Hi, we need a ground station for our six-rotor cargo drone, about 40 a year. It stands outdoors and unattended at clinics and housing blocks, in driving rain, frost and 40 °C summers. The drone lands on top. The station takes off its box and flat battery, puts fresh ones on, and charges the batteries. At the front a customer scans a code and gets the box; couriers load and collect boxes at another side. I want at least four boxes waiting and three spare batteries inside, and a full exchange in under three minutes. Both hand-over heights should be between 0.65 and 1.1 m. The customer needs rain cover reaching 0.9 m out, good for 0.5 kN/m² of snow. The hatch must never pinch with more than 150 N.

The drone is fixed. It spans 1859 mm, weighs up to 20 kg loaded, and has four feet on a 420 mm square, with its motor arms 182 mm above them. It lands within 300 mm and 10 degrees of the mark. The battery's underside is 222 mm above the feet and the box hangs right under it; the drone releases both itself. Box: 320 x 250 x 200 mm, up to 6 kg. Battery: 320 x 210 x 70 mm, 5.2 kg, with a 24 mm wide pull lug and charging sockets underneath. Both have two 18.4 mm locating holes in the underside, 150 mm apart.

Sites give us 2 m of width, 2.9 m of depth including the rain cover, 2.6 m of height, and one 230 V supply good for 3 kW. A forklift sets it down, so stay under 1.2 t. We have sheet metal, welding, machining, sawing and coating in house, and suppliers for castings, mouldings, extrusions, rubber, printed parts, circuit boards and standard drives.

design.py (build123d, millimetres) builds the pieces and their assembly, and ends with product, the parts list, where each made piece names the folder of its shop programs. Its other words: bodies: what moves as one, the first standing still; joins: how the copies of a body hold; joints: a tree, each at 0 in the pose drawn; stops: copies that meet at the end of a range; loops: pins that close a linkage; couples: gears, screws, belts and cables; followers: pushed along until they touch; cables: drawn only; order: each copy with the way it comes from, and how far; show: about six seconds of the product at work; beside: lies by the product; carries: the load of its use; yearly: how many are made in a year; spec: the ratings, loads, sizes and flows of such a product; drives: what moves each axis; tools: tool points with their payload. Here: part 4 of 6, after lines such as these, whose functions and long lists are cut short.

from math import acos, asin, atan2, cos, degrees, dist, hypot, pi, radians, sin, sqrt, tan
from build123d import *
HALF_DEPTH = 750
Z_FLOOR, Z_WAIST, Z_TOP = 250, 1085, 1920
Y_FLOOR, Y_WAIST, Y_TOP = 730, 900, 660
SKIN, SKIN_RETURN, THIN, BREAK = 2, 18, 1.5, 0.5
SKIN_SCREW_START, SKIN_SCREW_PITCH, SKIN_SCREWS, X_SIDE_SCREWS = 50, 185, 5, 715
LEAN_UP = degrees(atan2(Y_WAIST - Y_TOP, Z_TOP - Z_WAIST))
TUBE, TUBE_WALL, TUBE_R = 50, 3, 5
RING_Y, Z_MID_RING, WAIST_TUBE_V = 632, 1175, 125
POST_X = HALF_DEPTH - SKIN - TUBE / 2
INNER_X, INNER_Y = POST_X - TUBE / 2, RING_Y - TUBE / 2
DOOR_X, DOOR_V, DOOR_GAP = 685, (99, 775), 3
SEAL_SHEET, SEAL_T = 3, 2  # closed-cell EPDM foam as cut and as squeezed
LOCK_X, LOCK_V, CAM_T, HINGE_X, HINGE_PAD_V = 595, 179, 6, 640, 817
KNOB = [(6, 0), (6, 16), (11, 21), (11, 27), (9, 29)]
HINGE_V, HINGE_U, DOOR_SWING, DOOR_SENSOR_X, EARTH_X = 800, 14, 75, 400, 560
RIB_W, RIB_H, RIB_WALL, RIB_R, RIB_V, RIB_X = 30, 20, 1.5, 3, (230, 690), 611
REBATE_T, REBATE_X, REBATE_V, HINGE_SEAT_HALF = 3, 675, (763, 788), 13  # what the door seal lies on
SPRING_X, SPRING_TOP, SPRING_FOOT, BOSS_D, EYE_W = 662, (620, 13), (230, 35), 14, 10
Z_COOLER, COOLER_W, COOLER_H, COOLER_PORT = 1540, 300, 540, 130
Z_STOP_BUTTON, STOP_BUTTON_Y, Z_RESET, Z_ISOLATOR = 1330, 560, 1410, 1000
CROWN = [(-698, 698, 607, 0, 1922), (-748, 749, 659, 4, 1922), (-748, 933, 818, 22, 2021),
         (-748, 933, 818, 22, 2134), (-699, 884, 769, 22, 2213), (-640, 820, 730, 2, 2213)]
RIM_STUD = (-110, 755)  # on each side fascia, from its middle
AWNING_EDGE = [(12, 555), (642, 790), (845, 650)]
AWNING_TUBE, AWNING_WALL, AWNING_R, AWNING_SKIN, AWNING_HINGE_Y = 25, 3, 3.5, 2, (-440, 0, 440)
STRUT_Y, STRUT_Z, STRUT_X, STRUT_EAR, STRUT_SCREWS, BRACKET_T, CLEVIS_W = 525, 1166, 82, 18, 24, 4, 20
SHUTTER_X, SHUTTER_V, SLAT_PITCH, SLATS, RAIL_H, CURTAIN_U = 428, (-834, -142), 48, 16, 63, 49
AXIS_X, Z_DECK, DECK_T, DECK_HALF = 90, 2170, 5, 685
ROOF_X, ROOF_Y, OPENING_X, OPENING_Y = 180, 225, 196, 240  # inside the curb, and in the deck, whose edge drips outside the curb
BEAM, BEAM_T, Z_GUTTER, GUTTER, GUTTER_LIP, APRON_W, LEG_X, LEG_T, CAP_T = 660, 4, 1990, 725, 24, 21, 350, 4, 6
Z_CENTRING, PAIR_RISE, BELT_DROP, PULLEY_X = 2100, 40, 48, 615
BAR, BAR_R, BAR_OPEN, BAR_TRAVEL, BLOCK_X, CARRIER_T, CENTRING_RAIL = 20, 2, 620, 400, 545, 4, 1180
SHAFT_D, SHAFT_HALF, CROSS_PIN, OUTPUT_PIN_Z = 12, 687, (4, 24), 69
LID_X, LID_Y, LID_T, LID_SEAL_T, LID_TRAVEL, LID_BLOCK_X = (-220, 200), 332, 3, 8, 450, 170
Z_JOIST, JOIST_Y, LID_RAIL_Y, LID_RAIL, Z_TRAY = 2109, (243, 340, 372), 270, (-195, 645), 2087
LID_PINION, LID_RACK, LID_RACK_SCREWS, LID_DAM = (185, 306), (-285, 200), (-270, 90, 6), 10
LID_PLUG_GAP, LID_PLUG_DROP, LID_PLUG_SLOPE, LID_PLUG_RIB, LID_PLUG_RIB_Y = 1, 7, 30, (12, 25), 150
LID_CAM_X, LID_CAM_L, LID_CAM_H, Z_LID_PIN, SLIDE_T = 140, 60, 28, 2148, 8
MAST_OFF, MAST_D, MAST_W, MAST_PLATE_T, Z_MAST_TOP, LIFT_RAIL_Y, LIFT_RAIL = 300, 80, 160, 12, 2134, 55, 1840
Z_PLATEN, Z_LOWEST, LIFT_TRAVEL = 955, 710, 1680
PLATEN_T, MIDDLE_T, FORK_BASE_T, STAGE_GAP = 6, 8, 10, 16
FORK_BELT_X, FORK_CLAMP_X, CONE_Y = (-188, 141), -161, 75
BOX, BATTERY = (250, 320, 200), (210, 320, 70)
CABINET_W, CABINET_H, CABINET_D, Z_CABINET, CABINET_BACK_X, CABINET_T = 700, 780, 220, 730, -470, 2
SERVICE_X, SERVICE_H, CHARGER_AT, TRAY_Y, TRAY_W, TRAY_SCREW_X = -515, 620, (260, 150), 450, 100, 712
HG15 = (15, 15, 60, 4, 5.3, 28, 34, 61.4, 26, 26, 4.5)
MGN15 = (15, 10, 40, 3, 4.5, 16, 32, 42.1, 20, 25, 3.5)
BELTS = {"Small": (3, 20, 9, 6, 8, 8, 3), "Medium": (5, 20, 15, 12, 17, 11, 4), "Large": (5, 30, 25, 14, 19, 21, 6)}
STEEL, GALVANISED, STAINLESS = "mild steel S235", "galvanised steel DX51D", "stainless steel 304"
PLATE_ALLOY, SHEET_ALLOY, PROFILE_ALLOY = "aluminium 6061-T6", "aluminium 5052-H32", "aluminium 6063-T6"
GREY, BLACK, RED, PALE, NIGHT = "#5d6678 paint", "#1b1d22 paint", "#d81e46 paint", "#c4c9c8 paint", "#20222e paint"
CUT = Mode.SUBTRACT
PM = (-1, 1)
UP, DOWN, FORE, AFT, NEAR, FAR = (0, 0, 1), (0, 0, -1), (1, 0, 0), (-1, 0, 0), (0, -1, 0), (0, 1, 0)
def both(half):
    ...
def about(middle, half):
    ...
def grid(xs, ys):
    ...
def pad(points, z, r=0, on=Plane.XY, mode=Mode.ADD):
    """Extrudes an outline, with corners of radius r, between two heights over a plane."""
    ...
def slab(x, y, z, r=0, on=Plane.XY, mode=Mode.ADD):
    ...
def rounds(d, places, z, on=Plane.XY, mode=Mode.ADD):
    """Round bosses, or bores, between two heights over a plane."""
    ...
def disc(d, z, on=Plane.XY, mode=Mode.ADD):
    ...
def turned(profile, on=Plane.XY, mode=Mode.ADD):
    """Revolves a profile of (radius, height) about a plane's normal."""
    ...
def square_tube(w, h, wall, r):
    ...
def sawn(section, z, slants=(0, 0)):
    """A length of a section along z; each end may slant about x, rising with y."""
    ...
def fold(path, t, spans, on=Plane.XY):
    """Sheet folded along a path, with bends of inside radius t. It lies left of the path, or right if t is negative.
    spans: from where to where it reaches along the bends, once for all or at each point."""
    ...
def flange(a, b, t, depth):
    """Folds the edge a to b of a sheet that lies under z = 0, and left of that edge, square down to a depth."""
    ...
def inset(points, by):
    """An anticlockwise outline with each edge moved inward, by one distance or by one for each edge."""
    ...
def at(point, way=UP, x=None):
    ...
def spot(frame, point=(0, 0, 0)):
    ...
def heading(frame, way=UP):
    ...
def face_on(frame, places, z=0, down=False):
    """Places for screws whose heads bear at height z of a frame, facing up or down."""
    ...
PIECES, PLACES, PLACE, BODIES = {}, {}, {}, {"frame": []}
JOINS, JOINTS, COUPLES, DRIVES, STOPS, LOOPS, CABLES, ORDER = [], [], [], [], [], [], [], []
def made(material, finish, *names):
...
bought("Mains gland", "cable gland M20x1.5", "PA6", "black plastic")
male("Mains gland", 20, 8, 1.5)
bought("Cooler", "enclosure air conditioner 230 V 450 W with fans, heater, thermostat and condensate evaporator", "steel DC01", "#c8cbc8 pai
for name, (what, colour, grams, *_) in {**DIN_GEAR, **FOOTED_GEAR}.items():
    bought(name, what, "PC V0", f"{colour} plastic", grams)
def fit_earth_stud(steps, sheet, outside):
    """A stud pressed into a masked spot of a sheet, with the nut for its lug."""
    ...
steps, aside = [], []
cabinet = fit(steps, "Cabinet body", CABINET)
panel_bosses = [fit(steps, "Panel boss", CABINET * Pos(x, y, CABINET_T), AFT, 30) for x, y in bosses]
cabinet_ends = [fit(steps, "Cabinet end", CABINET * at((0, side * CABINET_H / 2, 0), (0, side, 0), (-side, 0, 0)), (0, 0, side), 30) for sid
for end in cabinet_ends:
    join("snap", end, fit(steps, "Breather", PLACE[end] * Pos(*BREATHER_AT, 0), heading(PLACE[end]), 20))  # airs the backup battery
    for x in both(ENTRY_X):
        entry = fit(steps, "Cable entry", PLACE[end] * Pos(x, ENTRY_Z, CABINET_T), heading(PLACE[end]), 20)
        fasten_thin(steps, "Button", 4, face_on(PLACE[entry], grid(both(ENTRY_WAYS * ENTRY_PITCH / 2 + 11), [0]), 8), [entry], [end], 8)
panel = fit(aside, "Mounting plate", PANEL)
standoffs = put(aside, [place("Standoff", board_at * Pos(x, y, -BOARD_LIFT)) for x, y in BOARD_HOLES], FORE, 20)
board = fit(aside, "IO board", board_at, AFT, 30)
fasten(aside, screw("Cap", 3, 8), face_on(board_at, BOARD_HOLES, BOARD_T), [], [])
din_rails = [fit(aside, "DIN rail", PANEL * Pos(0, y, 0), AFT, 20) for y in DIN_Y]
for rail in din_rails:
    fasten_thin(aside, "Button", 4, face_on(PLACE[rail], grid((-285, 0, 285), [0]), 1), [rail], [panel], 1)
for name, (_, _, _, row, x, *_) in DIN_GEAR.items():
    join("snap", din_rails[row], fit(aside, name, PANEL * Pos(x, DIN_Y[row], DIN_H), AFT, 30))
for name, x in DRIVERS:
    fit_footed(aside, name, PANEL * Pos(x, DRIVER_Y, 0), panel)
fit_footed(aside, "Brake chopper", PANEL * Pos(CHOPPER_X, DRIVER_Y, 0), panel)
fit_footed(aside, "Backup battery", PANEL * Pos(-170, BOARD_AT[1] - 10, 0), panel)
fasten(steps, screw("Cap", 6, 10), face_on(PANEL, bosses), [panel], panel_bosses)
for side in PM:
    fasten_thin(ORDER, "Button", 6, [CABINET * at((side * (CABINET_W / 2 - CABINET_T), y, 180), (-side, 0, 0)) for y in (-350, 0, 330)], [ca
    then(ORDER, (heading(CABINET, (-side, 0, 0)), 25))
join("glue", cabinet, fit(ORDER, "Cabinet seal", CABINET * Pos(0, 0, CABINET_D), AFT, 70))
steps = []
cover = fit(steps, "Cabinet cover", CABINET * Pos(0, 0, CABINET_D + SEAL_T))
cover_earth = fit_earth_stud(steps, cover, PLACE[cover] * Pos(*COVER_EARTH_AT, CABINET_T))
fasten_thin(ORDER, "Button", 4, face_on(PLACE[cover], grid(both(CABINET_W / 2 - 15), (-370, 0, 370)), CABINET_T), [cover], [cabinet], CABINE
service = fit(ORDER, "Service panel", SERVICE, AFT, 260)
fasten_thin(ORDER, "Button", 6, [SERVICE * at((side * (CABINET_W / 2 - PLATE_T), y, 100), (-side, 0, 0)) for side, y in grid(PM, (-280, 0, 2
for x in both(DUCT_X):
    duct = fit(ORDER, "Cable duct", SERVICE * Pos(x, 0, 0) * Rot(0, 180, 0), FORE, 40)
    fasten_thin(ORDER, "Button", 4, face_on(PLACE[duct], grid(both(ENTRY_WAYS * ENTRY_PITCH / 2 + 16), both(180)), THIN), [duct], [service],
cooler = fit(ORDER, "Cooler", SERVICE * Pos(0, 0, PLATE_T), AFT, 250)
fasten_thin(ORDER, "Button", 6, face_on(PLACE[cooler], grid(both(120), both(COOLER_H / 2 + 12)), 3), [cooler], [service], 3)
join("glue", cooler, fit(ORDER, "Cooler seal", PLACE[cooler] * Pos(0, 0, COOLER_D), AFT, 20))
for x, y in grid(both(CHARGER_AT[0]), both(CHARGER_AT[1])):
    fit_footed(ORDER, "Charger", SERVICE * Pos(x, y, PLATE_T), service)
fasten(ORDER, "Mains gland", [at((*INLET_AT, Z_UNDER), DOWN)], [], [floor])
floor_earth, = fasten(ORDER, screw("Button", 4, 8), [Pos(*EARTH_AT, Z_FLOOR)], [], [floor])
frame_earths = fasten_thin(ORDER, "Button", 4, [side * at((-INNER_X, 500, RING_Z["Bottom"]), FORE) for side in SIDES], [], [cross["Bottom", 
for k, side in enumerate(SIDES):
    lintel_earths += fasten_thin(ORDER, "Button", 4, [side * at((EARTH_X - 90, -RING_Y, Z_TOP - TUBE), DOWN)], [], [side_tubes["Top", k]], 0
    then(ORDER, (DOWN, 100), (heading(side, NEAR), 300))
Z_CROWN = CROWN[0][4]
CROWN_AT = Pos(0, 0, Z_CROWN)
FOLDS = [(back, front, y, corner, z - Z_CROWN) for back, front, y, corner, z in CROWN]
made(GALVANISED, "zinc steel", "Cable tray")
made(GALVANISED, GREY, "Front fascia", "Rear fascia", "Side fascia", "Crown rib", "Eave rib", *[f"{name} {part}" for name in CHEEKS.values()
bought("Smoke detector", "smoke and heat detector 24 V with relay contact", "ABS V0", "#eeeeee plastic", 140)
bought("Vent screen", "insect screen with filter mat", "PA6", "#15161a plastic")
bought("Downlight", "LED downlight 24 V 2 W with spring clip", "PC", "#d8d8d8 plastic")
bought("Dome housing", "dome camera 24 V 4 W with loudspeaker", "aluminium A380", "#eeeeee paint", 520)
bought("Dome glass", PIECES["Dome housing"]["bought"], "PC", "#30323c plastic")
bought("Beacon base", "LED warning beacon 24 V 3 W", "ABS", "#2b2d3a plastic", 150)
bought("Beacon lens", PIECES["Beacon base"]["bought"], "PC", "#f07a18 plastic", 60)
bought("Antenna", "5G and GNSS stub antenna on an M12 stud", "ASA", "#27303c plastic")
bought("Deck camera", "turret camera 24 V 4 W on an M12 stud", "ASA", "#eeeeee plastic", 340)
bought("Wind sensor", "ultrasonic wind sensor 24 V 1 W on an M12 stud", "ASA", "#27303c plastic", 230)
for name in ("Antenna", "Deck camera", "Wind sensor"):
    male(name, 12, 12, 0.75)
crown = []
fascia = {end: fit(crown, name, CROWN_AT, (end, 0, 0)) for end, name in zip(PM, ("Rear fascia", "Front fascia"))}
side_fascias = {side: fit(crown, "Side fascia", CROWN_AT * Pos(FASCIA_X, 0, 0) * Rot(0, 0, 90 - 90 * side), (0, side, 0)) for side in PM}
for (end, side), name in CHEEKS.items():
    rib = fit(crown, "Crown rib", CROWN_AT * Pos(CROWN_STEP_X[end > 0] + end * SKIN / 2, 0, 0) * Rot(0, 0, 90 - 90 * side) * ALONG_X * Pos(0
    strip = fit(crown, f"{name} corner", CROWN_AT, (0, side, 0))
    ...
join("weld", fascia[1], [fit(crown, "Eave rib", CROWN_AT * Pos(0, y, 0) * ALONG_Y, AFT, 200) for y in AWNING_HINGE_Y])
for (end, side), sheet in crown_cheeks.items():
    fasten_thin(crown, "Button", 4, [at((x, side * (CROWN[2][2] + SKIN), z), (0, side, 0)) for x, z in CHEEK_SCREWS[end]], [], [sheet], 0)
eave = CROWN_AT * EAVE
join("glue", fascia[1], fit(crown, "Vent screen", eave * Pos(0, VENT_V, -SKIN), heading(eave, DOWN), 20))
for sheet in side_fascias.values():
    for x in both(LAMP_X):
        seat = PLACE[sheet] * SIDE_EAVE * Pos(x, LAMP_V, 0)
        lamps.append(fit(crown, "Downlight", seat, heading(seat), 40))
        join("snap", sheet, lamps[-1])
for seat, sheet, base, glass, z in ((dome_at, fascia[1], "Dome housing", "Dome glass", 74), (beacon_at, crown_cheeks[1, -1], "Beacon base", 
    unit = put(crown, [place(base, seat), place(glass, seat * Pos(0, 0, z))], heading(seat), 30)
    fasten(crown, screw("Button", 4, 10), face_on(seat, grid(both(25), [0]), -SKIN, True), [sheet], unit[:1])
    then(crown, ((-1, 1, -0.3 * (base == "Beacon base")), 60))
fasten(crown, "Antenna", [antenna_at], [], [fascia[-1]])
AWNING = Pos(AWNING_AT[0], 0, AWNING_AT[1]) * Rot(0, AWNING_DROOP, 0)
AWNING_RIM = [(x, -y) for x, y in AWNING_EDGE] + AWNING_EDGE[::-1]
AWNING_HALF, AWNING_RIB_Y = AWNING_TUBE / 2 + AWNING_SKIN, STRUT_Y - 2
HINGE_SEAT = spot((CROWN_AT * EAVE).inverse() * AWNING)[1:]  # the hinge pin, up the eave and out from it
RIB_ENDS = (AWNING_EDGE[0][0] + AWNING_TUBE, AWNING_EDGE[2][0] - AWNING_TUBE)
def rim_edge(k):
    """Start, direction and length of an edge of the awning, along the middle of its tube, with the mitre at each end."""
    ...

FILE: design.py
def awning_tube(name, length, mitres=(0, 0)):
    with BuildPart() as p:
        sawn(square_tube(AWNING_TUBE, AWNING_TUBE, AWNING_WALL, AWNING_R), (0, length), mitres)
        screw_holes(p, name)
    return p.part


def make_awning_side_tube():
    return awning_tube("Awning side tube", *rim_edge(0)[2:])


def make_awning_corner_tube():
    return awning_tube("Awning corner tube", *rim_edge(1)[2:])


def make_awning_front_tube():
    return awning_tube("Awning front tube", *rim_edge(2)[2:])


def make_awning_root_tube():
    return awning_tube("Awning root tube", *rim_edge(5)[2:])


def make_awning_rib():
    return awning_tube("Awning rib", RIB_ENDS[1] - RIB_ENDS[0])


def awning_skin(name):
    with BuildPart() as p:
        pad(inset(AWNING_RIM, 0.5), (0, AWNING_SKIN), 4)
        screw_holes(p, name)
    return p.part


def make_awning_soffit():
    return awning_skin("Awning soffit")


def make_awning_top():
    return awning_skin("Awning top")


def make_awning_hinge():
    v, out = HINGE_SEAT
    with BuildPart() as p:
        slab(both(30), (v - 50, v + 10), (0, 5), 4)
        for side in PM:
            slab((side * 18, side * 30), about(v, 8), (5, out))
            rounds(16, [(v, out)], (side * 18, side * 30), Plane.YZ)
        rounds(8, [(v, out)], both(18), Plane.YZ)
        screw_holes(p, "Awning hinge")
    return p.part


def make_awning_hinge_leaf():
    root = AWNING_EDGE[0][0]
    with BuildPart() as p:
        disc(16, both(17.9), Plane.XZ)
        slab((0, root), both(17.9), both(5))
        slab((root - 3, root), both(55), both(11))
        disc(8.06, both(18), Plane.XZ, CUT)
        screw_holes(p, "Awning hinge leaf")
    return p.part


def make_strut_bracket():
    """A fork, so that the strut's pin is in double shear; x along the pin."""
    with BuildPart() as p:
        slab(both(CLEVIS_W / 2), both(STRUT_SCREWS + 9), (0, BRACKET_T), 8)
        for side in PM:
            ear = (side * (EYE_W / 2 + 0.1), side * CLEVIS_W / 2)
            pad([(-16, BRACKET_T), (16, BRACKET_T), (9, STRUT_EAR), (-9, STRUT_EAR)], ear, on=Plane.YZ)
            rounds(18, [(0, STRUT_EAR)], ear, Plane.YZ)
        rounds(8, [(0, STRUT_EAR)], both(CLEVIS_W), Plane.YZ, CUT)
        screw_holes(p, "Strut bracket")
    return p.part


made(PROFILE_ALLOY, "#c9b42a paint", *[f"Awning {part} tube" for part in ("side", "corner", "front", "root")], "Awning rib")
made(SHEET_ALLOY, NIGHT, "Awning soffit", "Awning top")
bought("Strut bracket", "fork bracket for a gas spring eye 10 wide, with an 8 pin, 5 kN", "stainless steel 316", "stainless steel")
bought("Awning hinge", "heavy stainless hinge with an 8 pin", STAINLESS, "stainless steel")
bought("Awning hinge leaf", PIECES["Awning hinge"]["bought"], STAINLESS, "stainless steel")
bought("Strut tube", "locking gas spring 600 N, holds 3 kN locked, push-button release, stainless, with eyes", STAINLESS, "stainless steel", 520)
bought("Strut rod", PIECES["Strut tube"]["bought"], STAINLESS, "stainless steel")

steps, rim = [], []
for k, part in enumerate(("side", "corner", "front", "corner", "side", "root")):
    start, run, length, _ = rim_edge(k)
    where = at(start + run * length, -run, UP) if k in (3, 4) else at(start, run, DOWN)
    rim.append(fit(steps, f"Awning {part} tube", AWNING * where, heading(AWNING), 40, "awning"))
ribs = [fit(steps, "Awning rib", AWNING * Pos(RIB_ENDS[0], y, 0) * ALONG_X, heading(AWNING), 40, "awning") for y in (-AWNING_RIB_Y, 0, AWNING_RIB_Y)]
for k, tube in enumerate(rim):  # TIG welded, and dressed flush for the skins
    join("weld", tube, [rim[k - 1], *(ribs if k in (2, 5) else [])])
awning_skins = [fit(steps, name, AWNING * Pos(0, 0, z), heading(AWNING, way), 20, "awning") for name, z, way in (("Awning soffit", -AWNING_HALF, DOWN), ("Awning top", AWNING_TUBE / 2, UP))]
for sheet in awning_skins:
    join("glue", sheet, rim + ribs)
awning_hinges, awning_ears = [], []
for y in AWNING_HINGE_Y:
    awning_hinges += put(steps, [place("Awning hinge", eave * Pos(y, 0, 0)), place("Awning hinge leaf", AWNING * Pos(0, y, 0), "awning")], heading(AWNING, AFT), 30)
    fasten_thin(steps, "Button", 5, [AWNING * at((AWNING_EDGE[0][0] - 3, y + dy, 0), AFT) for dy in both(44)], awning_hinges[-1:], rim[5:], 3, "awning")
for side in PM:
    seat = AWNING * at((STRUT_X, side * STRUT_Y, -AWNING_HALF), DOWN, (0, side, 0))
    awning_ears.append(fit(steps, "Strut bracket", seat, heading(seat), 20, "awning"))
    fasten_thin(steps, "Button", 5, face_on(seat, grid([0], both(STRUT_SCREWS)), BRACKET_T), [awning_ears[-1], awning_skins[0]], ribs, BRACKET_T + AWNING_SKIN, "awning")
put_group(crown, "awning", steps, FORE, 100)
fasten(crown, screw("Button", 5, 8), face_on(eave, [(y + dy, HINGE_SEAT[0] - 30) for y in AWNING_HINGE_Y for dy in both(18)], -SKIN, True), [fascia[1]], awning_hinges[::2])
put_group(ORDER, "crown", crown, UP, 400)
crown_screws = grid((AXIS_X - 520, AXIS_X, AXIS_X + 520), both(RING_Y)) + grid([POST_X], both(150))
fasten_thin(ORDER, "Button", 6, face_on(CROWN_AT, crown_screws), [*side_fascias.values(), fascia[1]], [side_tubes["Top", 0], side_tubes["Top", 1], cross["Top", 1]], SKIN)
steps = []
trays = [fit(steps, "Cable tray", CROWN_AT * Pos(0, -TRAY_Y, 0))]
smoke_detector = fit(steps, "Smoke detector", PLACE[trays[0]] * Pos(AXIS_X, 0, 0) * Rot(180, 0, 0), DOWN, 30)  # over the battery rack
fasten(steps, screw("Button", 4, 10), face_on(PLACE[smoke_detector], grid([0], both(32)), -THIN, True), trays, [smoke_detector])
put_group(ORDER, "cable tray", steps, UP, 120)
then(ORDER, (FORE, AXIS_X), (UP, 270))
trays.append(fit(ORDER, "Cable tray", CROWN_AT * Pos(0, TRAY_Y, 0), UP, 120))
then(ORDER, (FORE, AXIS_X), (UP, 220))
fasten_thin(ORDER, "Button", 6, face_on(CROWN_AT, grid(both(TRAY_SCREW_X), both(TRAY_Y)), THIN), [*trays, *fascia.values()], [cross["Top", end] for end in PM], THIN + SKIN)
then(ORDER, (UP, 100), (FORE, AXIS_X))

# ---------------------------------------------------------------- Deck frame and roof lid

DECK = Pos(AXIS_X, 0, Z_DECK)  # heights on the deck count from its top
WEB, CORNER_FROM = BEAM - BEAM_T, 605
BEAM_TURNS = {"Right": 0, "Rear": 90, "Left": 180, "Front": -90}
LID_DRIVE = Pos(AXIS_X + LID_PINION[0], LID_PINION[1], Z_JOIST + STAGE_GAP / 2)
Z_LID, CURB_TOP = Z_JOIST + STAGE_GAP, Z_JOIST + STAGE_GAP - LID_SEAL_T
APRON_Y, Z_RIM, APRON_SCREWS = GUTTER - BEAM_T - SEAL_T, CROWN[-1][4] + SKIN - Z_DECK, grid((-480, 0, 480), [752])
TRAY_X, TRAY_DRAIN, GUTTER_DRAIN = 240, (-212, -170), (560, 680)
LID_PLUG_X, LID_PLUG_STROKE = OPENING_X - LID_PLUG_GAP, LID_PLUG_DROP / sin(radians(LID_PLUG_SLOPE))
LID_PLUG_RUN, LID_STOP_HALF = LID_PLUG_DROP / tan(radians(LID_PLUG_SLOPE)), LID_PLUG_RIB_Y + 20


def deck_beam(name, shaft=None):
    """A beam along x: its top flange carries the deck and covers the rail, and its foot is the gutter."""
    low, lip = Z_GUTTER - Z_DECK, GUTTER - 2 * BEAM_T
    with BuildPart() as p:
        fold([(DECK_HALF, -DECK_T), (WEB, -DECK_T), (WEB, low), (GUTTER, low), (GUTTER, low + GUTTER_LIP)], BEAM_T, [both(y) for y in (DECK_HALF, WEB, WEB, GUTTER, lip)], Plane.YZ)
        inner = WEB + 2 * BEAM_T
        for end in PM:  # the floors of two gutters meet on the mitre
            pad([(end * x, y) for x, y in ((WEB, inner), (inner, inner), (lip, lip))], (low, low + BEAM_T))
        rounds(SHAFT_D + 3, [shaft], (-BEAM - 1, 1 - WEB), Plane.XZ, CUT)
        screw_holes(p, name)
    return p.part


def make_right_beam():
    return deck_beam("Right beam", (-PULLEY_X, Z_CENTRING - BELT_DROP - Z_DECK))


def make_left_beam():
    return deck_beam("Left beam", (PULLEY_X, Z_CENTRING - BELT_DROP - Z_DECK))


def make_front_beam():
    return deck_beam("Front beam", (-PULLEY_X, Z_CENTRING + PAIR_RISE - BELT_DROP - Z_DECK))


def make_rear_beam():
    return deck_beam("Rear beam", (PULLEY_X, Z_CENTRING + PAIR_RISE - BELT_DROP - Z_DECK))


def make_gutter_corner():
    """Fills the corner that two bends leave open; it is welded tight all round."""
    with BuildPart() as p:
        slab(both(BEAM_T), both(BEAM_T), (0, GUTTER_LIP))
    return p.part


def make_apron():
    """Leads the rain from the crown's rim down into the gutter. It comes off for the centring belts."""
    with BuildPart() as p:
        fold([(APRON_Y + APRON_W, Z_RIM), (APRON_Y, Z_RIM), (APRON_Y, Z_GUTTER + 10 - Z_DECK)], -THIN, [both(y - THIN) for y in (APRON_Y + APRON_W, APRON_Y, APRON_Y - 1)], Plane.YZ)
        for x, y in APRON_SCREWS:
            slab(about(x, 15), (y - 24, y + 9), (Z_RIM, Z_RIM + THIN), 4)
        screw_holes(p, "Apron")
    return p.part


def make_apron_seal():
    with BuildPart() as p:
        slab(both(APRON_Y - 2 * SEAL_SHEET), both(5), (0, SEAL_SHEET), 2)
    return p.part


def make_drain_fitting():
    with BuildPart() as p:
        disc(16, (-BEAM_T, 0))
        hexagon(19, (0, 8))
        disc(12, (-BEAM_T, 8), mode=CUT)
    return p.part


def make_deck_corner():
    with BuildPart() as p:
        slab((0, DECK_HALF - CORNER_FROM), (0, DECK_HALF - CORNER_FROM), (-DECK_T, 0), 3)
    return p.part


def make_deck_leg():
    foot = (INNER_Y, 2 * LEG_T), (RING_Y + 23, 2 * LEG_T)
    with BuildPart() as p:
        pad([*foot, (WEB, Z_GUTTER + 8 - Z_CROWN), (WEB, 150), (WEB - 30, 150)], (-LEG_T, 0))
        flange(*foot, LEG_T, 62)
        screw_holes(p, "Deck leg")
    return p.part


def deck_joist(name, side):
    (lip, web, edge), top = JOIST_Y, Z_DECK - DECK_T - Z_JOIST
    with BuildPart() as p:
        fold([(side * y, z) for y, z in ((lip, -36), (lip, 0), (web, 0), (web, top), (edge, top))], -side * BEAM_T, both(WEB), Plane.YZ)
        if side > 0:
            rounds(31, [LID_PINION], (-BEAM_T, 0), mode=CUT)
        screw_holes(p, name)
    return p.part


def make_left_joist():
    return deck_joist("Left joist", -1)


def make_right_joist():
    return deck_joist("Right joist", 1)


def make_drip_tray():
    """Reaches from behind the opening to the front beam, under all of the lid's way."""
    with BuildPart() as p:
        fold([(-TRAY_X, 18), (-TRAY_X, 0), (WEB, 0)], SKIN, both(JOIST_Y[0]), Plane.XZ)
        slab(both(ROOF_X), both(ROOF_Y), (0, SKIN), 2, mode=CUT)
        rounds(12, [TRAY_DRAIN], (0, SKIN), mode=CUT)
    return p.part


def make_drain_boss():
    with BuildPart() as p:
        slab(both(18), both(18), (-CAP_T, 0), 6)
        screw_holes(p, "Drain boss")
    return p.part


def make_curb():
    """Two sides of the opening; two of them, turned about, close it."""
    with BuildPart() as p:
        fold([(-ROOF_X, -ROOF_Y), (ROOF_X, -ROOF_Y), (ROOF_X, ROOF_Y)], -SKIN, (0, CURB_TOP - Z_TRAY - SKIN))
    return p.part


def make_lid_seal():
    with BuildPart() as p:
        slab(both(ROOF_X + 6), both(ROOF_Y + 6), (0, LID_SEAL_T * 1.25), 6)  # the lid brushes over it
        slab(both(ROOF_X - 2), both(ROOF_Y - 2), (0, LID_SEAL_T * 1.25), 3, mode=CUT)
    return p.part


def make_lid_dam(long):
    """Three dams keep the rain on the lid from its rails and its rear edge, so that it runs off the front, which is always over the drip tray."""
    with BuildPart() as p:
        slab((0, long), both(LID_DAM / 2), (0, LID_DAM))
    return p.part


def make_lid():
    (back, front), tail = LID_X, LID_PINION[1] - 10
    with BuildPart() as p:  # its tail carries the rack
        pad([(back, -LID_Y), (front, -LID_Y), (front, LID_Y), (LID_RACK[0], LID_Y), (LID_RACK[0], tail), (back, tail)], (0, LID_T), 6)
        screw_holes(p, "Lid")
    return p.part


def make_lid_plug():
    with BuildPart() as p:
        slab(both(LID_PLUG_X), both(OPENING_Y - LID_PLUG_GAP), (-DECK_T, 0), 8)
        screw_holes(p, "Lid plug")
    return p.part


def make_plug_rib():
    with BuildPart() as p:
        slab(both(LID_PLUG_RIB[0] / 2), both(LID_PLUG_RIB[1] / 2), both(LID_PLUG_X))
        screw_holes(p, "Plug rib")
    return p.part


def make_lid_cam():
    """Origin on the lid, under the middle of the slot."""
    with BuildPart() as p:
        with BuildSketch():
            with Locations((0, LID_CAM_H / 2)):
                RectangleRounded(LID_CAM_L, LID_CAM_H, 2)
            with Locations((0, Z_LID_PIN - LID_PLUG_DROP / 2 - Z_LID - LID_T)):
                SlotCenterToCenter(LID_PLUG_STROKE, 8.2, rotation=LID_PLUG_SLOPE, mode=CUT)
        extrude(amount=SLIDE_T / 2, both=True)
        screw_holes(p, "Lid cam")
    return p.part


def make_plug_stop():
    with BuildPart() as p:
        slab(both(BAR / 2), both(BAR / 2), both(LID_STOP_HALF))
        screw_holes(p, "Plug stop")
    return p.part


def make_mast_cap():
    back, front, reach, nose = -MAST_D / 2 - 4, MAST_D / 2 + 4, JOIST_Y[1] - 10, MAST_D / 2 + 50
    with BuildPart() as p:
        pad([(back, -reach), (front, -reach), (front, -40), (nose, -40), (nose, 40), (front, 40), (front, reach), (back, reach)], (0, CAP_T), 5)
        screw_holes(p, "Mast cap")
    return p.part


def make_deck_plate():
    notch = [(CORNER_FROM - 0.5, DECK_HALF), (CORNER_FROM - 0.5, CORNER_FROM - 0.5), (DECK_HALF, CORNER_FROM - 0.5)]
    with BuildPart() as p:
        pad([(x * c - y * s, x * s + y * c) for c, s in ((1, 0), (0, -1), (-1, 0), (0, 1)) for x, y in notch], (-DECK_T, 0), 2)
        slab(both(OPENING_X), both(OPENING_Y), (-DECK_T, 0), 8, mode=CUT)
        screw_holes(p, "Deck plate")
    return p.part


made(STEEL, "#3a3f49 paint", *[f"{name} beam" for name in BEAM_TURNS], "Deck corner", "Deck leg", "Left joist", "Right joist", "Drip tray", "Curb", "Gutter corner", "Drain boss")
made(STEEL, "zinc steel", "Mast cap")
made(SHEET_ALLOY, "#8b919b paint", "Deck plate", "Lid", "Lid plug")
made(PROFILE_ALLOY, "aluminium", "Plug rib")
made("acetal (POM)", "black plastic", "Lid cam", "Plug stop")
bought("Mast spacer", f"spacer sleeve 20 x 6.6 x {Z_MAST_TOP - Z_JOIST}", STEEL, "zinc steel")
bought("Lid seal", "pile weatherstrip with a centre fin, 8 x 10", "felt", "#33363c felt")
bought("Lid dam", "self-adhesive EPDM strip 10 x 10, along the lid", "rubber EPDM", "black rubber")
bought("Rear lid dam", "self-adhesive EPDM strip 10 x 10, across the lid", "rubber EPDM", "black rubber")
made("foam", "black rubber", "Apron seal")
made(GALVANISED, GREY, "Apron")
bought("Drain fitting", "push-in fitting M16x1.5 for 12 hose", "PA6", "black plastic")
male("Drain fitting", 16, BEAM_T, 1.5)
bought_guide("Lid", f"stainless linear guide MGN15 x {LID_RAIL[1] - LID_RAIL[0]} with MGN15C blocks", "stainless steel 420")

deck = []
beams = {name: fit(deck, f"{name} beam", DECK * Rot(0, 0, turn), heading(Rot(0, 0, turn), FAR)) for name, turn in BEAM_TURNS.items()}
ring = list(beams.values())
for k, turn in enumerate(BEAM_TURNS.values()):
    join("weld", ring[k], ring[k - 1])
    join("weld", fit(deck, "Deck corner", DECK * Rot(0, 0, turn) * Pos(CORNER_FROM, CORNER_FROM, 0)), [ring[k], ring[k - 1]])
    for y in (BEAM, GUTTER - BEAM_T):
        join("weld", fit(deck, "Gutter corner", DECK * Rot(0, 0, turn) * Pos(y, y, Z_GUTTER - Z_DECK), DOWN, 30), [ring[k], ring[k - 1]])
legs = [fit(deck, "Deck leg", Pos(AXIS_X, 0, Z_CROWN) * side * Pos(x, 0, 0) * ALONG_X, heading(side, NEAR)) for side in SIDES for x in both(LEG_X)]
join("weld", beams["Right"], legs[:2])
join("weld", beams["Left"], legs[2:])
deck_joists = [fit(deck, name, Pos(AXIS_X, 0, Z_JOIST)) for name in ("Left joist", "Right joist")]
tray = fit(deck, "Drip tray", Pos(AXIS_X, 0, Z_TRAY), DOWN)
curbs = [fit(deck, "Curb", Pos(AXIS_X, 0, Z_TRAY + SKIN) * side) for side in SIDES]
for joist in deck_joists:
    join("weld", joist, [beams["Front"], beams["Rear"], tray])
drain_boss = fit(deck, "Drain boss", PLACE[tray] * Pos(*TRAY_DRAIN, 0), DOWN, 20)
join("weld", tray, [*curbs, drain_boss, beams["Front"]])
fasten(deck, "Drain fitting", [PLACE[beam] * at((*GUTTER_DRAIN, Z_GUTTER - Z_DECK), DOWN) for beam in ring] + [PLACE[drain_boss] * at((0, 0, -CAP_T), DOWN)], [], [*ring, drain_boss])
for beam in ring:
    seat = PLACE[beam] * at((0, GUTTER - BEAM_T, Z_GUTTER + GUTTER_LIP - 7 - Z_DECK), NEAR, FORE)
    join("glue", beam, fit(deck, "Apron seal", seat, UP, 30))
join("glue", fit(deck, "Lid seal", Pos(AXIS_X, 0, CURB_TOP)), curbs)
lid_motor, lid_pinion = fit_worm_drive(deck, LID_DRIVE, deck_joists[1], BEAM_T, "lid pinion")
middle_x = sum(LID_RAIL) / 2
lid_blocks = [block for y, joist in zip(both(LID_RAIL_Y), deck_joists) for block in
              guide(deck, "Lid", MGN15, LID_RAIL[1] - LID_RAIL[0], Pos(AXIS_X + middle_x, y, Z_JOIST), [(x - middle_x, "lid") for x in both(LID_BLOCK_X)], joist, 10, 3)]
lid_switches = fit_switches(deck, face_on(Pos(AXIS_X, 0, Z_JOIST), grid((LID_X[0] + 7, LID_X[1] + LID_TRAVEL - 7), [-LID_PINION[1]]), -BEAM_T, True), BEAM_T + STAGE_GAP, deck_joists[0])
steps = []
lid = fit(steps, "Lid", Pos(AXIS_X, 0, Z_LID), body="lid")
first, pitch, count = LID_RACK_SCREWS
lid_rack = fit_rack(steps, "Lid rack", LID_DRIVE, [first + k * pitch - LID_PINION[0] for k in range(count)], lid, LID_T, "lid")
dams = [place("Lid dam", PLACE[lid] * Pos(LID_X[0], y, LID_T), "lid") for y in both(JOIST_Y[0] + LID_DAM / 2)]
join("glue", lid, put(steps, dams, UP, 20))
join("glue", lid, fit(steps, "Rear lid dam", PLACE[lid] * Pos(LID_X[0] + LID_DAM / 2, -JOIST_Y[0], LID_T) * Rot(0, 0, 90), UP, 20, "lid"))
rib_side = LID_PLUG_RIB_Y + LID_PLUG_RIB[0] / 2
for x, y in grid(both(LID_CAM_X), both(rib_side + 0.3 + SLIDE_T / 2)):
    seat = PLACE[lid] * Pos(x - LID_PLUG_RUN / 2, y, 0)
    cam = fit(steps, "Lid cam", seat * Pos(0, 0, LID_T) * ALONG_Y, UP, 30, "lid")
    fasten(steps, screw("Sunk", 3, 12), face_on(seat, grid(both(LID_CAM_L / 2 - 8), [0]), 0, True), [lid], [cam], "lid")
aside = []
lid_plug = fit(aside, "Lid plug", DECK, body="lid plug")
plug_ribs = [fit(aside, "Plug rib", DECK * Pos(0, y, -DECK_T - LID_PLUG_RIB[1] / 2) * ALONG_X, DOWN, 30, "lid plug") for y in both(LID_PLUG_RIB_Y)]
fasten(aside, screw("Sunk", 4, 16), face_on(DECK, grid((-175, -60, 60, 175), both(LID_PLUG_RIB_Y))), [lid_plug], plug_ribs, "lid plug")
put_group(steps, "lid plug", aside, UP, 50)
plug_pins = fasten(steps, "Shoulder screw", [at((AXIS_X + x, side * rib_side, Z_LID_PIN), (0, side, 0)) for x, side in grid(both(LID_CAM_X), PM)], [], plug_ribs, "lid plug")
put_group(deck, "lid", steps, UP, 50)
fasten(deck, screw("Button", 3, 6), [s for block in lid_blocks for s in block_screws(block, MGN15, LID_T)], [lid], lid_blocks, "lid")
joint("lid", "slide", "frame", Pos(AXIS_X, 0, Z_LID), FORE, (0, LID_TRAVEL))
# The plug fills the opening flush with the deck. As the lid shuts, the plug's ribs meet their stop, and in the last 12 the cams push it straight up.
# As the lid opens, the deck's edge holds the plug back until the cams have drawn it down. The worm holds it up under a drone's foot.
joint("lid plug", "slide", "lid", Pos(AXIS_X, 0, Z_LID_PIN) * Rot(0, -LID_PLUG_SLOPE, 0), AFT, (0, LID_PLUG_STROKE))
COUPLES.append({"follows": "lid pinion", "drive": "lid", "ratio": -degrees(1 / PINION_R), "between": [lid_pinion, lid_rack]})
DRIVES.append({"joint": "lid", "by": lid_motor, "rated": 60, "peak": 120, "speed": 150})

# ---------------------------------------------------------------- Centring bars

BAR_X, BAR_Z = BAR_OPEN + BAR / 2, Z_DECK + 2 + CARRIER_T - Z_CENTRING
CARRIER_Y = BEAM + HG15[5] + CARRIER_T


def carrier(name, hand):
    top = (BAR_X - BLOCK_X + 18, BAR_Z - 2 * CARRIER_T), (BAR_X - BLOCK_X - 18, BAR_Z - 2 * CARRIER_T)
    with BuildPart() as p:
        pad([(-32, -82), (32, -82), (32, -5), (top[0][0], 40), *top, (top[1][0], 56), (-32, 24)], (-CARRIER_T, 0))
        flange(*top, CARRIER_T, CARRIER_Y - BAR_OPEN - BAR - 5)
        if hand < 0:
            mirror(about=Plane.YZ, mode=Mode.REPLACE)
        screw_holes(p, name)
    return p.part


def make_right_carrier():
    return carrier("Right carrier", 1)


def make_left_carrier():
    return carrier("Left carrier", -1)


def make_centring_bar():
    with BuildPart() as p:
        with BuildSketch():
            RectangleRounded(BAR, BAR, BAR_R)
        extrude(amount=DECK_HALF, both=True)
        screw_holes(p, "Centring bar")
    return p.part


def make_cross_shaft():
    with BuildPart() as p:
        disc(SHAFT_D, both(SHAFT_HALF))
        chamfer(p.edges().filter_by(GeomType.CIRCLE), BREAK)
        pinned = [*both(BEAM + BELTS["Medium"][4]), WEB - OUTPUT_PIN_Z]  # the two pulleys and the motor's output
        drill("Cross shaft", [through((SHAFT_D / 2, 0, z), AFT, CROSS_PIN[0], SHAFT_D) for z in pinned])
    return p.part


def make_centring_motor():
    with BuildPart() as p:
        slab(both(35), both(35), (0, 6), 4)
        slab(both(24), both(24), (6, 62), 4)  # bevel stage
        rounds(44, [(0, 36)], (24, 60), Plane.YZ)  # planetary stage
        slab(both(28.5), about(36, 28.5), (60, 140), 6, Plane.YZ)  # NEMA 23 stepper
        slab(both(25), about(36, 25), (140, 160), 8, Plane.YZ)  # encoder
        turned([(0, 0), (10.05, 0), (10.05, 19.95), (18.05, 19.95), (18.05, 40.05), (10.05, 40.05), (10.05, 62), (0, 62)], mode=CUT)
        screw_holes(p, "Centring motor")
    return p.part


def make_hollow_output():
    with BuildPart() as p:
        turned([(SHAFT_D / 2, 2), (10, 2), (10, 20), (18, 20), (18, 40), (10, 40), (10, 63), (12, 63), (12, 75), (SHAFT_D / 2, 75)])
        rounds(CROSS_PIN[0], [(0, OUTPUT_PIN_Z)], both(13), Plane.YZ, CUT)
    return p.part


def make_drone_body():
    belly, foot = Z_LOWEST + LIFT_TRAVEL + 2 - Z_DECK, BAR_OPEN - BAR_TRAVEL - 10
    with BuildPart() as p:  # its battery, whose underside is the belly, is not drawn apart
        with BuildSketch(Plane.XZ):
            with BuildLine():
                Polyline((0, 358), (0, belly), (215, belly), (235, 250))
                Spline((235, 250), (170, 325), (0, 358), tangents=((0, 1), (-1, 0)))
            make_face()
        revolve(axis=Axis.Z)
        slab(both(ROOF_X), (-ROOF_Y, -BATTERY[0] / 2), (belly, belly + 42), mode=CUT)  # room for the gripper
        rounds(18.4, grid(both(CONE_Y), [0]), (belly, belly + 12), mode=CUT)
        for x, y in grid(both(foot), both(foot)):
            knee, hip = Vector(x, y, 272), Vector(x * 0.6, y * 0.6, 292)
            turned([(0, 0), (7, 0), (10, 3), (10, knee.Z + 10), (0, knee.Z + 10)], Plane((x, y, 0)))
            add(Solid.make_cylinder(7, (hip - knee).length, Plane(knee, z_dir=hip - knee)))
    return p.part


def make_drone_arm():
    with BuildPart() as p:
        pad([(235, 240), (600, 190), (680, 182), (700, 198), (680, 222), (600, 230), (235, 275)], both(22), 6, Plane.XZ)
        rounds(64, [(625, 0)], (205, 240))
        pad([(385, 0), (520, -24), (625, -12), (770, -18), (865, 0), (730, 24), (625, 12), (480, 18)], (256, 261))
        rounds(24, [(625, 0)], (240, 265))
    return p.part


made(STAINLESS, "stainless steel", "Right carrier", "Left carrier")
made(STAINLESS, "stainless steel", "Cross shaft")
made(PROFILE_ALLOY, "aluminium", "Centring bar")
bought_guide("Centring", f"stainless linear guide HGR15 x {CENTRING_RAIL} with hole caps, and HGH15CA blocks with double seals and scrapers", "stainless steel 420")
bought("Centring motor", "closed-loop stepper motor 48 V 1.2 N m, 57 mm, with 5:1 right-angle planetary gearbox", "aluminium A380", "#23252b paint", 1700)
bought("Hollow output", PIECES["Centring motor"]["bought"], "steel C45", "steel")
bought("Centring belt", "toothed belt HTD 5M 15 wide", "rubber", "black rubber")
bought("Drone body", "six-rotor cargo drone, span 1859", "PC", "#eceef0 plastic", 6000, prop=True)
bought("Drone arm", PIECES["Drone body"]["bought"], "PA6-GF30", "#3b4258 plastic", 600, prop=True)


def fit_cross_pin(steps, frame, shaft, hub, body):
    join("press", fit(steps, "Cross pin", frame * at((CROSS_PIN[1] / 2, 0, 0), FORE), heading(frame, FORE), CROSS_PIN[1] + 6, body), [shaft, hub])


bar_seats, centring_motors, centring_switches = [], {}, {}
for name, pair, walls, driven in (("centre x", Pos(AXIS_X, 0, Z_CENTRING), ("Left", "Right"), -1), ("centre y", Pos(AXIS_X, 0, Z_CENTRING + PAIR_RISE) * Rot(0, 0, -90), ("Rear", "Front"), 1)):
    shaft, bars, walls = f"{name} shaft", {1: name, -1: f"{name} mate"}, {side: beams[wall] for side, wall in zip(PM, walls)}
    inside = {side: pair * at((-PULLEY_X, side * WEB, -BELT_DROP), (0, -side, 0), FORE) for side in PM}
    belts = {side: pair * at((-PULLEY_X, side * (BEAM + BELTS["Medium"][4]), -BELT_DROP), (0, side, 0), FORE) for side in PM}
    motor = put(deck, [place("Centring motor", inside[driven]), place("Hollow output", inside[driven], shaft)], heading(inside[driven]), 20)
    fasten_thin(deck, "Cap", 5, face_on(inside[driven], grid(both(29.5), both(29.5)), 6), motor[:1], [walls[driven]], 6)
    then(deck, (heading(inside[driven]), 70))
    centring_motors[name] = motor[0]
    insert = fit_bearing(deck, inside[-driven], walls[-driven], shaft)
    cross_shaft = fit(deck, "Cross shaft", pair * at((-PULLEY_X, 0, -BELT_DROP), (0, driven, 0), FORE), heading(pair, FAR), 2 * SHAFT_HALF + 50, shaft)
    fit_cross_pin(deck, inside[driven] * Pos(0, 0, OUTPUT_PIN_Z), cross_shaft, motor[1], shaft)
    fasten(deck, screw("Set", 3, 3), [inside[-driven] * at((0, driven * 9, 15.5), (0, driven, 0))], [], [insert], shaft)
    pulleys, idlers, clamps, loops, carriers = {}, {}, {}, {}, {}
    for side in PM:
        wall = pair * at((0, side * BEAM, 0), (0, side, 0), FORE)
        pulleys[side] = fit(deck, "Medium pulley", belts[side], heading(wall), 35, shaft)
        fit_cross_pin(deck, belts[side], cross_shaft, pulleys[side], shaft)
        idlers[side] = fit_idler(deck, "Medium", belts[side] * Pos(2 * PULLEY_X, 0, 0), f"{name} idler {side // 2 + 2}", walls[side], BEAM_T, screw("Cap", 5, 14))
        blocks = guide(deck, "Centring", HG15, CENTRING_RAIL, wall, [(end * BLOCK_X, bars[end]) for end in PM], walls[side], 14, 2)
        fasten(deck, "Buffer", face_on(wall, grid(both(CENTRING_RAIL / 2 + 12), [0])), [], [walls[side]])
        for end, block in zip(PM, blocks):
            steps, clamp_at = [], on_run("Medium", belts[side], PULLEY_X + end * BLOCK_X, -end * side)
            carriers[end, side] = fit(steps, "Right carrier" if end != side else "Left carrier", pair * at((end * BLOCK_X, side * CARRIER_Y, 0), (0, side, 0), (-side, 0, 0)), body=bars[end])
            clamps[end, side] = fit(steps, "Medium belt clamp", clamp_at, heading(wall, DOWN), 30, bars[end])
            fasten(steps, screw("Button", 4, 12), clamp_screws("Medium", clamp_at, CARRIER_T), [carriers[end, side]], [clamps[end, side]], bars[end])
            put_group(deck, f"carrier {carriers[end, side]}", steps, heading(wall), 25)
            fasten(deck, screw("Button", 4, 8), block_screws(block, HG15, CARRIER_T), [carriers[end, side]], [block], bars[end])  # 4 into the block's M4 x 5
        loops[side] = wind(deck, "Centring belt", belts[side])
    to_clamp = BEAM_T + BELTS["Medium"][4] - BELTS["Medium"][2] / 2 - 2
    centring_switches[name] = fit_switches(deck, [pair * at((x, -WEB, 22 - BELT_DROP), FAR) for x in (BLOCK_X + 10, BLOCK_X - BAR_TRAVEL - 10)], to_clamp, walls[-1])
    for end in PM:
        joint(bars[end], "slide", "frame", pair * Pos(end * BLOCK_X, 0, 0), (-end, 0, 0), (0, BAR_TRAVEL))
        bar_seats.append((pair * Pos(end * BAR_X, 0, BAR_Z), bars[end], [carriers[end, side] for side in PM]))
    joint(shaft, "hinge", "frame", belts[-1], UP)
    belted("Medium", loops[-1], name, clamps[1, -1], -1, shaft, pulleys[-1], f"{name} idler 1", idlers[-1])
    COUPLES.append({"follows": f"{name} idler 2", "drive": shaft, "between": [idlers[1], pulleys[1]], "belt": loops[1]})
    COUPLES.append({"follows": bars[-1], "drive": name, "ratio": 1, "between": [clamps[-1, -1], clamps[1, -1]], "belt": loops[-1]})
    DRIVES.append({"joint": name, "by": motor, "rated": 200, "peak": 330, "speed": 80})  # 100 N on each bar

put_group(ORDER, "deck", deck, UP, 450)
fasten_thin(ORDER, "Cap", 6, [PLACE[leg] * at((RING_Y, LEG_T, z), FAR) for leg in legs for z in (-24, -50)], [*legs, *side_fascias.values()], [side_tubes["Top", k] for k in (0, 1)], LEG_T + SKIN)
steps = []
mast_cap = fit(steps, "Mast cap", Pos(MAST_X, 0, Z_MAST_TOP))
fasten(steps, "Buffer", face_on(PLACE[mast_cap], grid([AXIS_X + CARRIAGE_X + 6 - MAST_X], both(22)), 0, True), [], [mast_cap])
cap_ties = grid(both(25), both(LID_RAIL_Y))
spacers = put(ORDER, [place("Mast spacer", Pos(MAST_X + x, y, Z_JOIST)) for x, y in cap_ties], UP, 80)
put_group(ORDER, "mast cap", steps, UP, 100)
fasten(ORDER, screw("Cap", 8, 25), face_on(PLACE[mast_cap], MAST_BOSSES, CAP_T), [mast_cap], [mast])
fasten_thin(ORDER, "Cap", 6, face_on(PLACE[mast_cap], cap_ties, CAP_T), [mast_cap, *spacers], deck_joists, CAP_T + Z_MAST_TOP - Z_JOIST)
aprons = [fit(ORDER, "Apron", PLACE[beam], UP, 240) for beam in ring]
fasten_thin(ORDER, "Button", 4, [where for apron in aprons for where in face_on(PLACE[apron], APRON_SCREWS, Z_RIM + THIN)], aprons, [*fascia.values(), *side_fascias.values()], THIN)

for name, sheet in zip(("Deck camera", "Wind sensor"), side_fascias.values()):
    fasten(ORDER, name, [PLACE[sheet] * Pos(*RIM_STUD, FOLDS[-1][4] + SKIN) * Rot(0, 0, 180)], [], [sheet])
steps = []
deck_plate = fit(steps, "Deck plate", DECK)
plug_stop = fit(steps, "Plug stop", DECK * Pos(-LID_PLUG_X - BAR / 2, 0, -DECK_T - BAR / 2) * ALONG_Y, DOWN, 30)
fasten(steps, screw("Sunk", 4, 20), face_on(DECK, grid([-LID_PLUG_X - BAR / 2 - 2], (-LID_PLUG_RIB_Y, 0, LID_PLUG_RIB_Y))), [deck_plate], [plug_stop])
put_group(ORDER, "deck plate", steps, UP, 100)
rows = (-540, -180, 180, 540)
fasten(ORDER, screw("Sunk", 4, 10), face_on(DECK, grid(rows, (*both(DECK_HALF - 10), *both(JOIST_Y[2] - 12))) + grid(both(DECK_HALF - 10), rows)), [deck_plate], ring + deck_joists)
for seat, body, pair_of in bar_seats:
    bar = fit(ORDER, "Centring bar", seat * Pos(0, 0, BAR / 2) * ALONG_Y, UP, 80, body)
    fasten(ORDER, screw("Button", 4, 25), face_on(seat, grid([0], [side * y for side in PM for y in (DECK_HALF - 32, DECK_HALF - 12)]), BAR), [bar], pair_of, body)

# ---------------------------------------------------------------- Side skins and service doors

SKIN_TOP = Z_TOP - Z_WAIST - 2
Y_SKIN_TOP = Y_WAIST - SKIN_TOP * tan(radians(LEAN_UP))
SKIN_ROWS = [(facet, way * (SKIN_SCREW_START + k * SKIN_SCREW_PITCH)) for facet, way in ((LOW_FACET, -1), (UP_FACET, 1)) for k in range(SKIN_SCREWS)]
DOOR_MIDDLE, LOCK_HOLE, CAM_U = sum(DOOR_V) / 2, 22.5, SKIN + SEAL_T + TUBE
SIDE_EARTH_AT = (620, -700)
DOOR_TURN = Pos(0, HINGE_V, -HINGE_U) * Rot(-DOOR_SWING, 0, 0) * Pos(0, -HINGE_V, HINGE_U)
SPRING_L = dist(SPRING_TOP, SPRING_FOOT)
SPRING_STROKE = dist(spot(DOOR_TURN, (0, SPRING_TOP[0], -SPRING_TOP[1])), (0, SPRING_FOOT[0], -SPRING_FOOT[1])) - SPRING_L


def side_skin(name, shutter):
    with BuildPart() as p:
        fold([(Y_WAIST - Y_FLOOR, Z_FLOOR - Z_WAIST), (0, 0), (Y_WAIST - Y_SKIN_TOP, SKIN_TOP)], -SKIN, both(HALF_DEPTH - SKIN_RETURN - 1), Plane.YZ)
        slab(both(DOOR_X), DOOR_V, (-SKIN - 1, 1), 3, Plane(UP_FACET), CUT)
        if shutter:
            slab(both(SHUTTER_X), SHUTTER_V, (-SKIN - 1, 1), 2, Plane(LOW_FACET), CUT)
        rounds(5, [SIDE_EARTH_AT], (-SKIN - 1, 1), Plane(LOW_FACET), CUT)
        screw_holes(p, name)
    return p.part


def make_shutter_side_skin():
    return side_skin("Shutter side skin", True)


def make_plain_side_skin():
    return side_skin("Plain side skin", False)


def make_shutter_sill():
    with BuildPart() as p:
        slab(both(SHUTTER_X + SKIN), (SKIN, 37), (0, SKIN))
    return p.part


def make_shutter_jamb():
    with BuildPart() as p:
        slab(SHUTTER_V, (SKIN, CURTAIN_U - 10.5), (0, SKIN))
    return p.part


def make_shutter_lintel():
    with BuildPart() as p:
        slab(both(SHUTTER_X + SKIN), (SKIN, CURTAIN_U - 11), (0, SKIN))
    return p.part


def make_door():
    with BuildPart() as p:
        with BuildSketch():
            with Locations((0, DOOR_MIDDLE)):
                RectangleRounded(2 * (DOOR_X - DOOR_GAP), DOOR_V[1] - DOOR_V[0] - 2 * DOOR_GAP, 3)
            with Locations(grid(both(LOCK_X), [LOCK_V])):
                Circle(LOCK_HOLE / 2, mode=CUT)
        extrude(amount=-SKIN)
        screw_holes(p, "Door")
    return p.part


def make_door_seal():
    with BuildPart() as p:
        slab(both(INNER_X - 1), (DOOR_V[0] - 10, DOOR_V[1] + 8), (0, SEAL_SHEET), 3)
        slab(both(REBATE_X), (DOOR_V[0] + 14, REBATE_V[0]), (0, SEAL_SHEET), 3, mode=CUT)  # a narrow lap below, to spare the locks
        for x in both(HINGE_X):
            slab(about(x, 11), about(REBATE_V[0], 4), (0, SEAL_SHEET), mode=CUT)  # the arm passes; 5 of the door's lap are left
    return p.part


def door_rib(name, half):
    with BuildPart() as p:
        sawn(square_tube(RIB_W, RIB_H, RIB_WALL, RIB_R), both(half))
        screw_holes(p, name)
    return p.part


def make_door_rail():
    return door_rib("Door rail", RIB_X + RIB_W / 2)


def make_door_stile():
    return door_rib("Door stile", (RIB_V[1] - RIB_V[0] - RIB_W) / 2)


def make_door_hinge():
    """Origin on the pin; y up the facet, z outward."""
    inner = HINGE_U - SKIN
    with BuildPart() as p:
        slab(both(25), (-8, HINGE_PAD_V + 25 - HINGE_V), (inner - 4, inner), 3)
        slab(both(HINGE_SEAT_HALF), (REBATE_V[0] + 4 - HINGE_V, -7), (inner - SEAL_T - REBATE_T, inner - SEAL_T))  # carries the door seal past the arm
        for side in PM:
            slab((side * 8.1, side * 13), both(7), (0, inner - 4))
            disc(14, (side * 8.1, side * 13), Plane.YZ)
        disc(6, both(8.1), Plane.YZ)
        screw_holes(p, "Door hinge")
    return p.part


def make_door_hinge_arm():
    inner = HINGE_U - SKIN
    with BuildPart() as p:
        with BuildSketch(Plane.YZ):
            Circle(44)
            Circle(36, mode=CUT)
            Polygon((0, 0), (-36, inner), (-60, inner), (-60, -60), (-12, -68), align=None, mode=Mode.INTERSECT)
            with Locations(Rot(0, 0, 258) * Pos(20, 0)):
                Rectangle(44, 7)
            with Locations((-56, inner - 2)):
                Rectangle(36, 4)
            Circle(7)
            Circle(3.03, mode=CUT)
        extrude(amount=8, both=True)
    return p.part


def make_hinge_pad():
    with BuildPart() as p:
        with BuildSketch():
            RectangleRounded(50, 50, 6)
        extrude(amount=BRACKET_T)
        screw_holes(p, "Hinge pad")
    return p.part


def make_lock_housing():
    with BuildPart() as p:
        turned([(6.05, 9), (12, 9), (16, 5), (16, 0), (11, 0), (11, -30), (6.05, -30), (6.05, -20.05), (8.05, -20.05), (8.05, -9.95), (6.05, -9.95)])
    return p.part


def make_lock_spindle():
    with BuildPart() as p:
        turned([(0, 9), (6, 9), (6, -10), (8, -10), (8, -20), (6, -20), (6, -CAM_U), (0, -CAM_U)])
        slab(both(4), both(4), (-CAM_U - CAM_T, -CAM_U))
        slab(both(0.8), both(4), (5, 9), mode=CUT)
        screw_holes(p, "Lock spindle")
    return p.part


def make_lock_cam():
    with BuildPart() as p:
        slab(both(10), (-45, 10), (-CAM_T, 0), 6)
        slab(both(4.1), both(4.1), (-CAM_T, 0), mode=CUT)
    return p.part


def make_door_knob():
    with BuildPart() as p:
        turned([(0, 0), *KNOB, (0, KNOB[-1][1])])
        screw_holes(p, "Door knob")
    return p.part


made(GALVANISED, GREY, "Shutter side skin", "Plain side skin", "Shutter sill", "Shutter jamb", "Shutter lintel", "Door")
made(STEEL, GREY, "Door rail", "Door stile")
made(STAINLESS, "stainless steel", "Hinge pad", "Lock cam")
made("stainless steel 303", "stainless steel", "Door knob")
made("foam", "black rubber", "Door seal")
bought("Door hinge", "concealed gooseneck hinge with a seat for the seal, weld-on arm", STEEL, "zinc steel")
bought("Door hinge arm", PIECES["Door hinge"]["bought"], STEEL, "zinc steel")
bought("Lock housing", "quarter-turn cam lock M22x1.5 with detent", "zinc", "#22242b paint")
male("Lock housing", 22, 30, 1.5)
bought("Lock spindle", PIECES["Lock housing"]["bought"], "zinc", "#22242b paint")
bought("Lock nut", "lock nut M22x1.5", STEEL, "zinc steel", threads=[{"male": False, "d": 22, "pitch": 1.5, "from": [0, 0, 0], "to": [0, 0, 5]}])
bought("Door spring tube", "gas spring 250 N with eyes", STEEL, "#22242b paint", 170)
bought("Door spring rod", PIECES["Door spring tube"]["bought"], "steel C45", "chrome")

door_sensors, door_earths, side_earths = [], [], []
for k, (side, name, door_name) in enumerate(zip(SIDES, ("Shutter side skin", "Plain side skin"), ("left door", "right door"))):
    frame, low, steps, leaf = side * WAIST * UP_FACET, side * WAIST * LOW_FACET, [], []
    out, inward = heading(frame), heading(frame, DOWN)
    door = fit(leaf, "Door", frame, body=door_name)
    rails = [fit(leaf, "Door rail", frame * Pos(0, v, -SKIN - RIB_H / 2) * ALONG_X, inward, 40, door_name) for v in RIB_V]
    stiles = [fit(leaf, "Door stile", frame * Pos(x, sum(RIB_V) / 2, -SKIN - RIB_H / 2) * ALONG_Y, inward, 40, door_name) for x in (-RIB_X, -RIB_X / 2, RIB_X / 2, RIB_X)]
    door_bosses = [fit(leaf, "Spring boss", frame * at((end * (RIB_X + RIB_W / 2), SPRING_TOP[0], -SPRING_TOP[1]), (end, 0, 0)), inward, 40, door_name) for end in PM]
    join("weld", door, rails + stiles)  # stitch welded
    for stile, boss in zip(stiles[::3], door_bosses):
        join("weld", stile, boss)
    door_earths += fasten_thin(leaf, "Button", 4, face_on(frame, [(EARTH_X, RIB_V[1])], -SKIN - RIB_H, True), [], rails[1:], 0, door_name)
    hinges = []
    for x in both(HINGE_X):
        seat = frame * Pos(x, HINGE_V, -HINGE_U)
        hinges += put(leaf, [place("Door hinge", seat), place("Door hinge arm", seat, door_name)], inward, 40)
        join("weld", door, hinges[-1])
    knob = fit(leaf, "Door knob", frame * Pos(0, LOCK_V, 0), out, 20, door_name)
    fasten(leaf, screw("Button", 5, 10), face_on(frame, [(0, LOCK_V)], -SKIN, True), [door], [knob], door_name)
    locks, springs = {}, {}
    for end in PM:
        seat, lock = frame * Pos(end * LOCK_X, LOCK_V, 0), f"{door_name} lock {end // 2 + 2}"
        locks[lock] = put(leaf, [place("Lock housing", seat, door_name), place("Lock spindle", seat, lock)], out, 70)
        fit(leaf, "Lock nut", seat * Pos(0, 0, -SKIN - 5), inward, 60, door_name)
        joint(lock, "hinge", door_name, seat, UP, (0, 90), holds_by=locks[lock])
    # Two springs of 250 N on an arm of 180 give 90 N m against the 69 N m of the open door
    joint(door_name, "hinge", "frame", frame * Pos(0, HINGE_V, -HINGE_U), AFT, (0, DOOR_SWING), after=dict.fromkeys(locks, 90))
    door_sensors.append(fit(ORDER, "Block sensor", frame * at((DOOR_SENSOR_X, WAIST_TUBE_V + TUBE / 2, -42), FAR, UP), UP, 20))
    fasten(ORDER, screw("Cap", 3, 16), face_on(PLACE[door_sensors[-1]], grid((0, 14), [0]), 12), door_sensors[-1:], [side_tubes["Middle", k]])
    skin = fit(steps, name, side * WAIST)
    side_earths.append(fit_earth_stud(steps, skin, low * Pos(*SIDE_EARTH_AT, 0)))
    if k == 0:
        lining = [fit(steps, "Shutter sill", low * at((0, SHUTTER_V[0], 0), NEAR, AFT), heading(low, DOWN), 50),
                  fit(steps, "Shutter lintel", low * at((0, SHUTTER_V[1], 0), FAR, FORE), heading(low, DOWN), 50)]
        lining += [fit(steps, "Shutter jamb", low * at((x, 0, 0), AFT, FAR), heading(low, DOWN), 50) for x in (-SHUTTER_X, SHUTTER_X + SKIN)]
        join("weld", skin, lining)
    steps += [{"group": door_name, "steps": leaf}, {"put": ["@" + door_name], "from": inward, "travel": 100}]
    for x in both(HINGE_X):
        hinge_pad = fit(steps, "Hinge pad", frame * Pos(x, HINGE_PAD_V, 0), out, 20)
        fasten(steps, screw("Button", 4, 10), face_on(PLACE[hinge_pad], grid(both(18), both(17)), BRACKET_T), [hinge_pad, skin], hinges[::2])
    seal = place("Door seal", frame * Pos(0, 0, -SKIN - SEAL_T))
    steps.append({"put": [seal], "in_place": "threaded"})  # cut once, led through the hinges' arms and glued end to end; drawn whole
    join("glue", skin, seal)
    for end, boss in zip(PM, door_bosses):
        top, foot = (spot(frame, (end * SPRING_X, v, -u)) for v, u in (SPRING_TOP, SPRING_FOOT))
        springs[end] = put(steps, gas_spring("Door spring", f"{door_name} spring {end // 2 + 2}", top, foot, heading(frame, FORE), door_name, (0, SPRING_STROKE)), inward, 40)
        fasten(steps, "Shoulder screw", [frame * at((end * (SPRING_X - EYE_W / 2 - 0.1), SPRING_TOP[0], -SPRING_TOP[1]), (end, 0, 0))], [], [boss], door_name)
    put_group(ORDER, name, steps, heading(side, NEAR), 200)
    fasten_thin(ORDER, "Button", 5, [side * WAIST * facet * Pos(x, v, 0) for facet, v in SKIN_ROWS for x in both(X_SIDE_SCREWS)], [skin], posts[-1, k] + posts[1, k], SKIN)
    for end in PM:
        fasten(ORDER, "Shoulder screw", [frame * at((end * (SPRING_X + EYE_W / 2 + 0.1), SPRING_FOOT[0], -SPRING_FOOT[1]), (-end, 0, 0))], [], [post_bosses[end, k]])
        then(ORDER, (heading(frame, (-end, 0, 0)), 10), (inward, 100))
    for lock, (housing, spindle) in locks.items():
        fit(ORDER, "Lock cam", PLACE[spindle] * Pos(0, 0, -CAM_U), inward, 80, lock)
        then(ORDER, (UP, 80))
        seat, = face_on(PLACE[spindle], [(0, 0)], -CAM_U - CAM_T, True)
        fit(ORDER, "Wide washer M5", seat, inward, 20, lock)
        fasten(ORDER, screw("Button", 5, 12), [seat * Pos(0, 0, 1.2)], [], [spindle], lock)
    STOPS += [{"joint": door_name, "at": angle, "between": springs[1]} for angle in (0, DOOR_SWING)]

# ---------------------------------------------------------------- Front and rear skins

FRONT = Pos(HALF_DEPTH, 0, 0) * ALONG_X  # x across, y the height over the ground, z outward
BACK = Rot(0, 0, 180) * FRONT
HEXAGON = [(-Y_FLOOR, Z_FLOOR), (Y_FLOOR, Z_FLOOR), (Y_WAIST, Z_WAIST), (Y_SKIN_TOP, Z_WAIST + SKIN_TOP), (-Y_SKIN_TOP, Z_WAIST + SKIN_TOP), (-Y_WAIST, Z_WAIST)]
END_SCREWS = [(side * y, z) for facet, v in SKIN_ROWS for _, y, z in [spot(WAIST * facet, (0, v, -POST_U))] for side in PM]
ACCESS_X, ACCESS_LAP, SKIN_EARTH_AT = CABINET_W / 2 + 5, 25, (-STOP_BUTTON_Y, 700)
ACCESS_Z = {"Access": about(Z_CABINET, CABINET_H / 2 + 8), "Louvre": about(Z_COOLER, SERVICE_H / 2)}
EAVE_KNUCKLE = (Z_TOP - 5, 7)
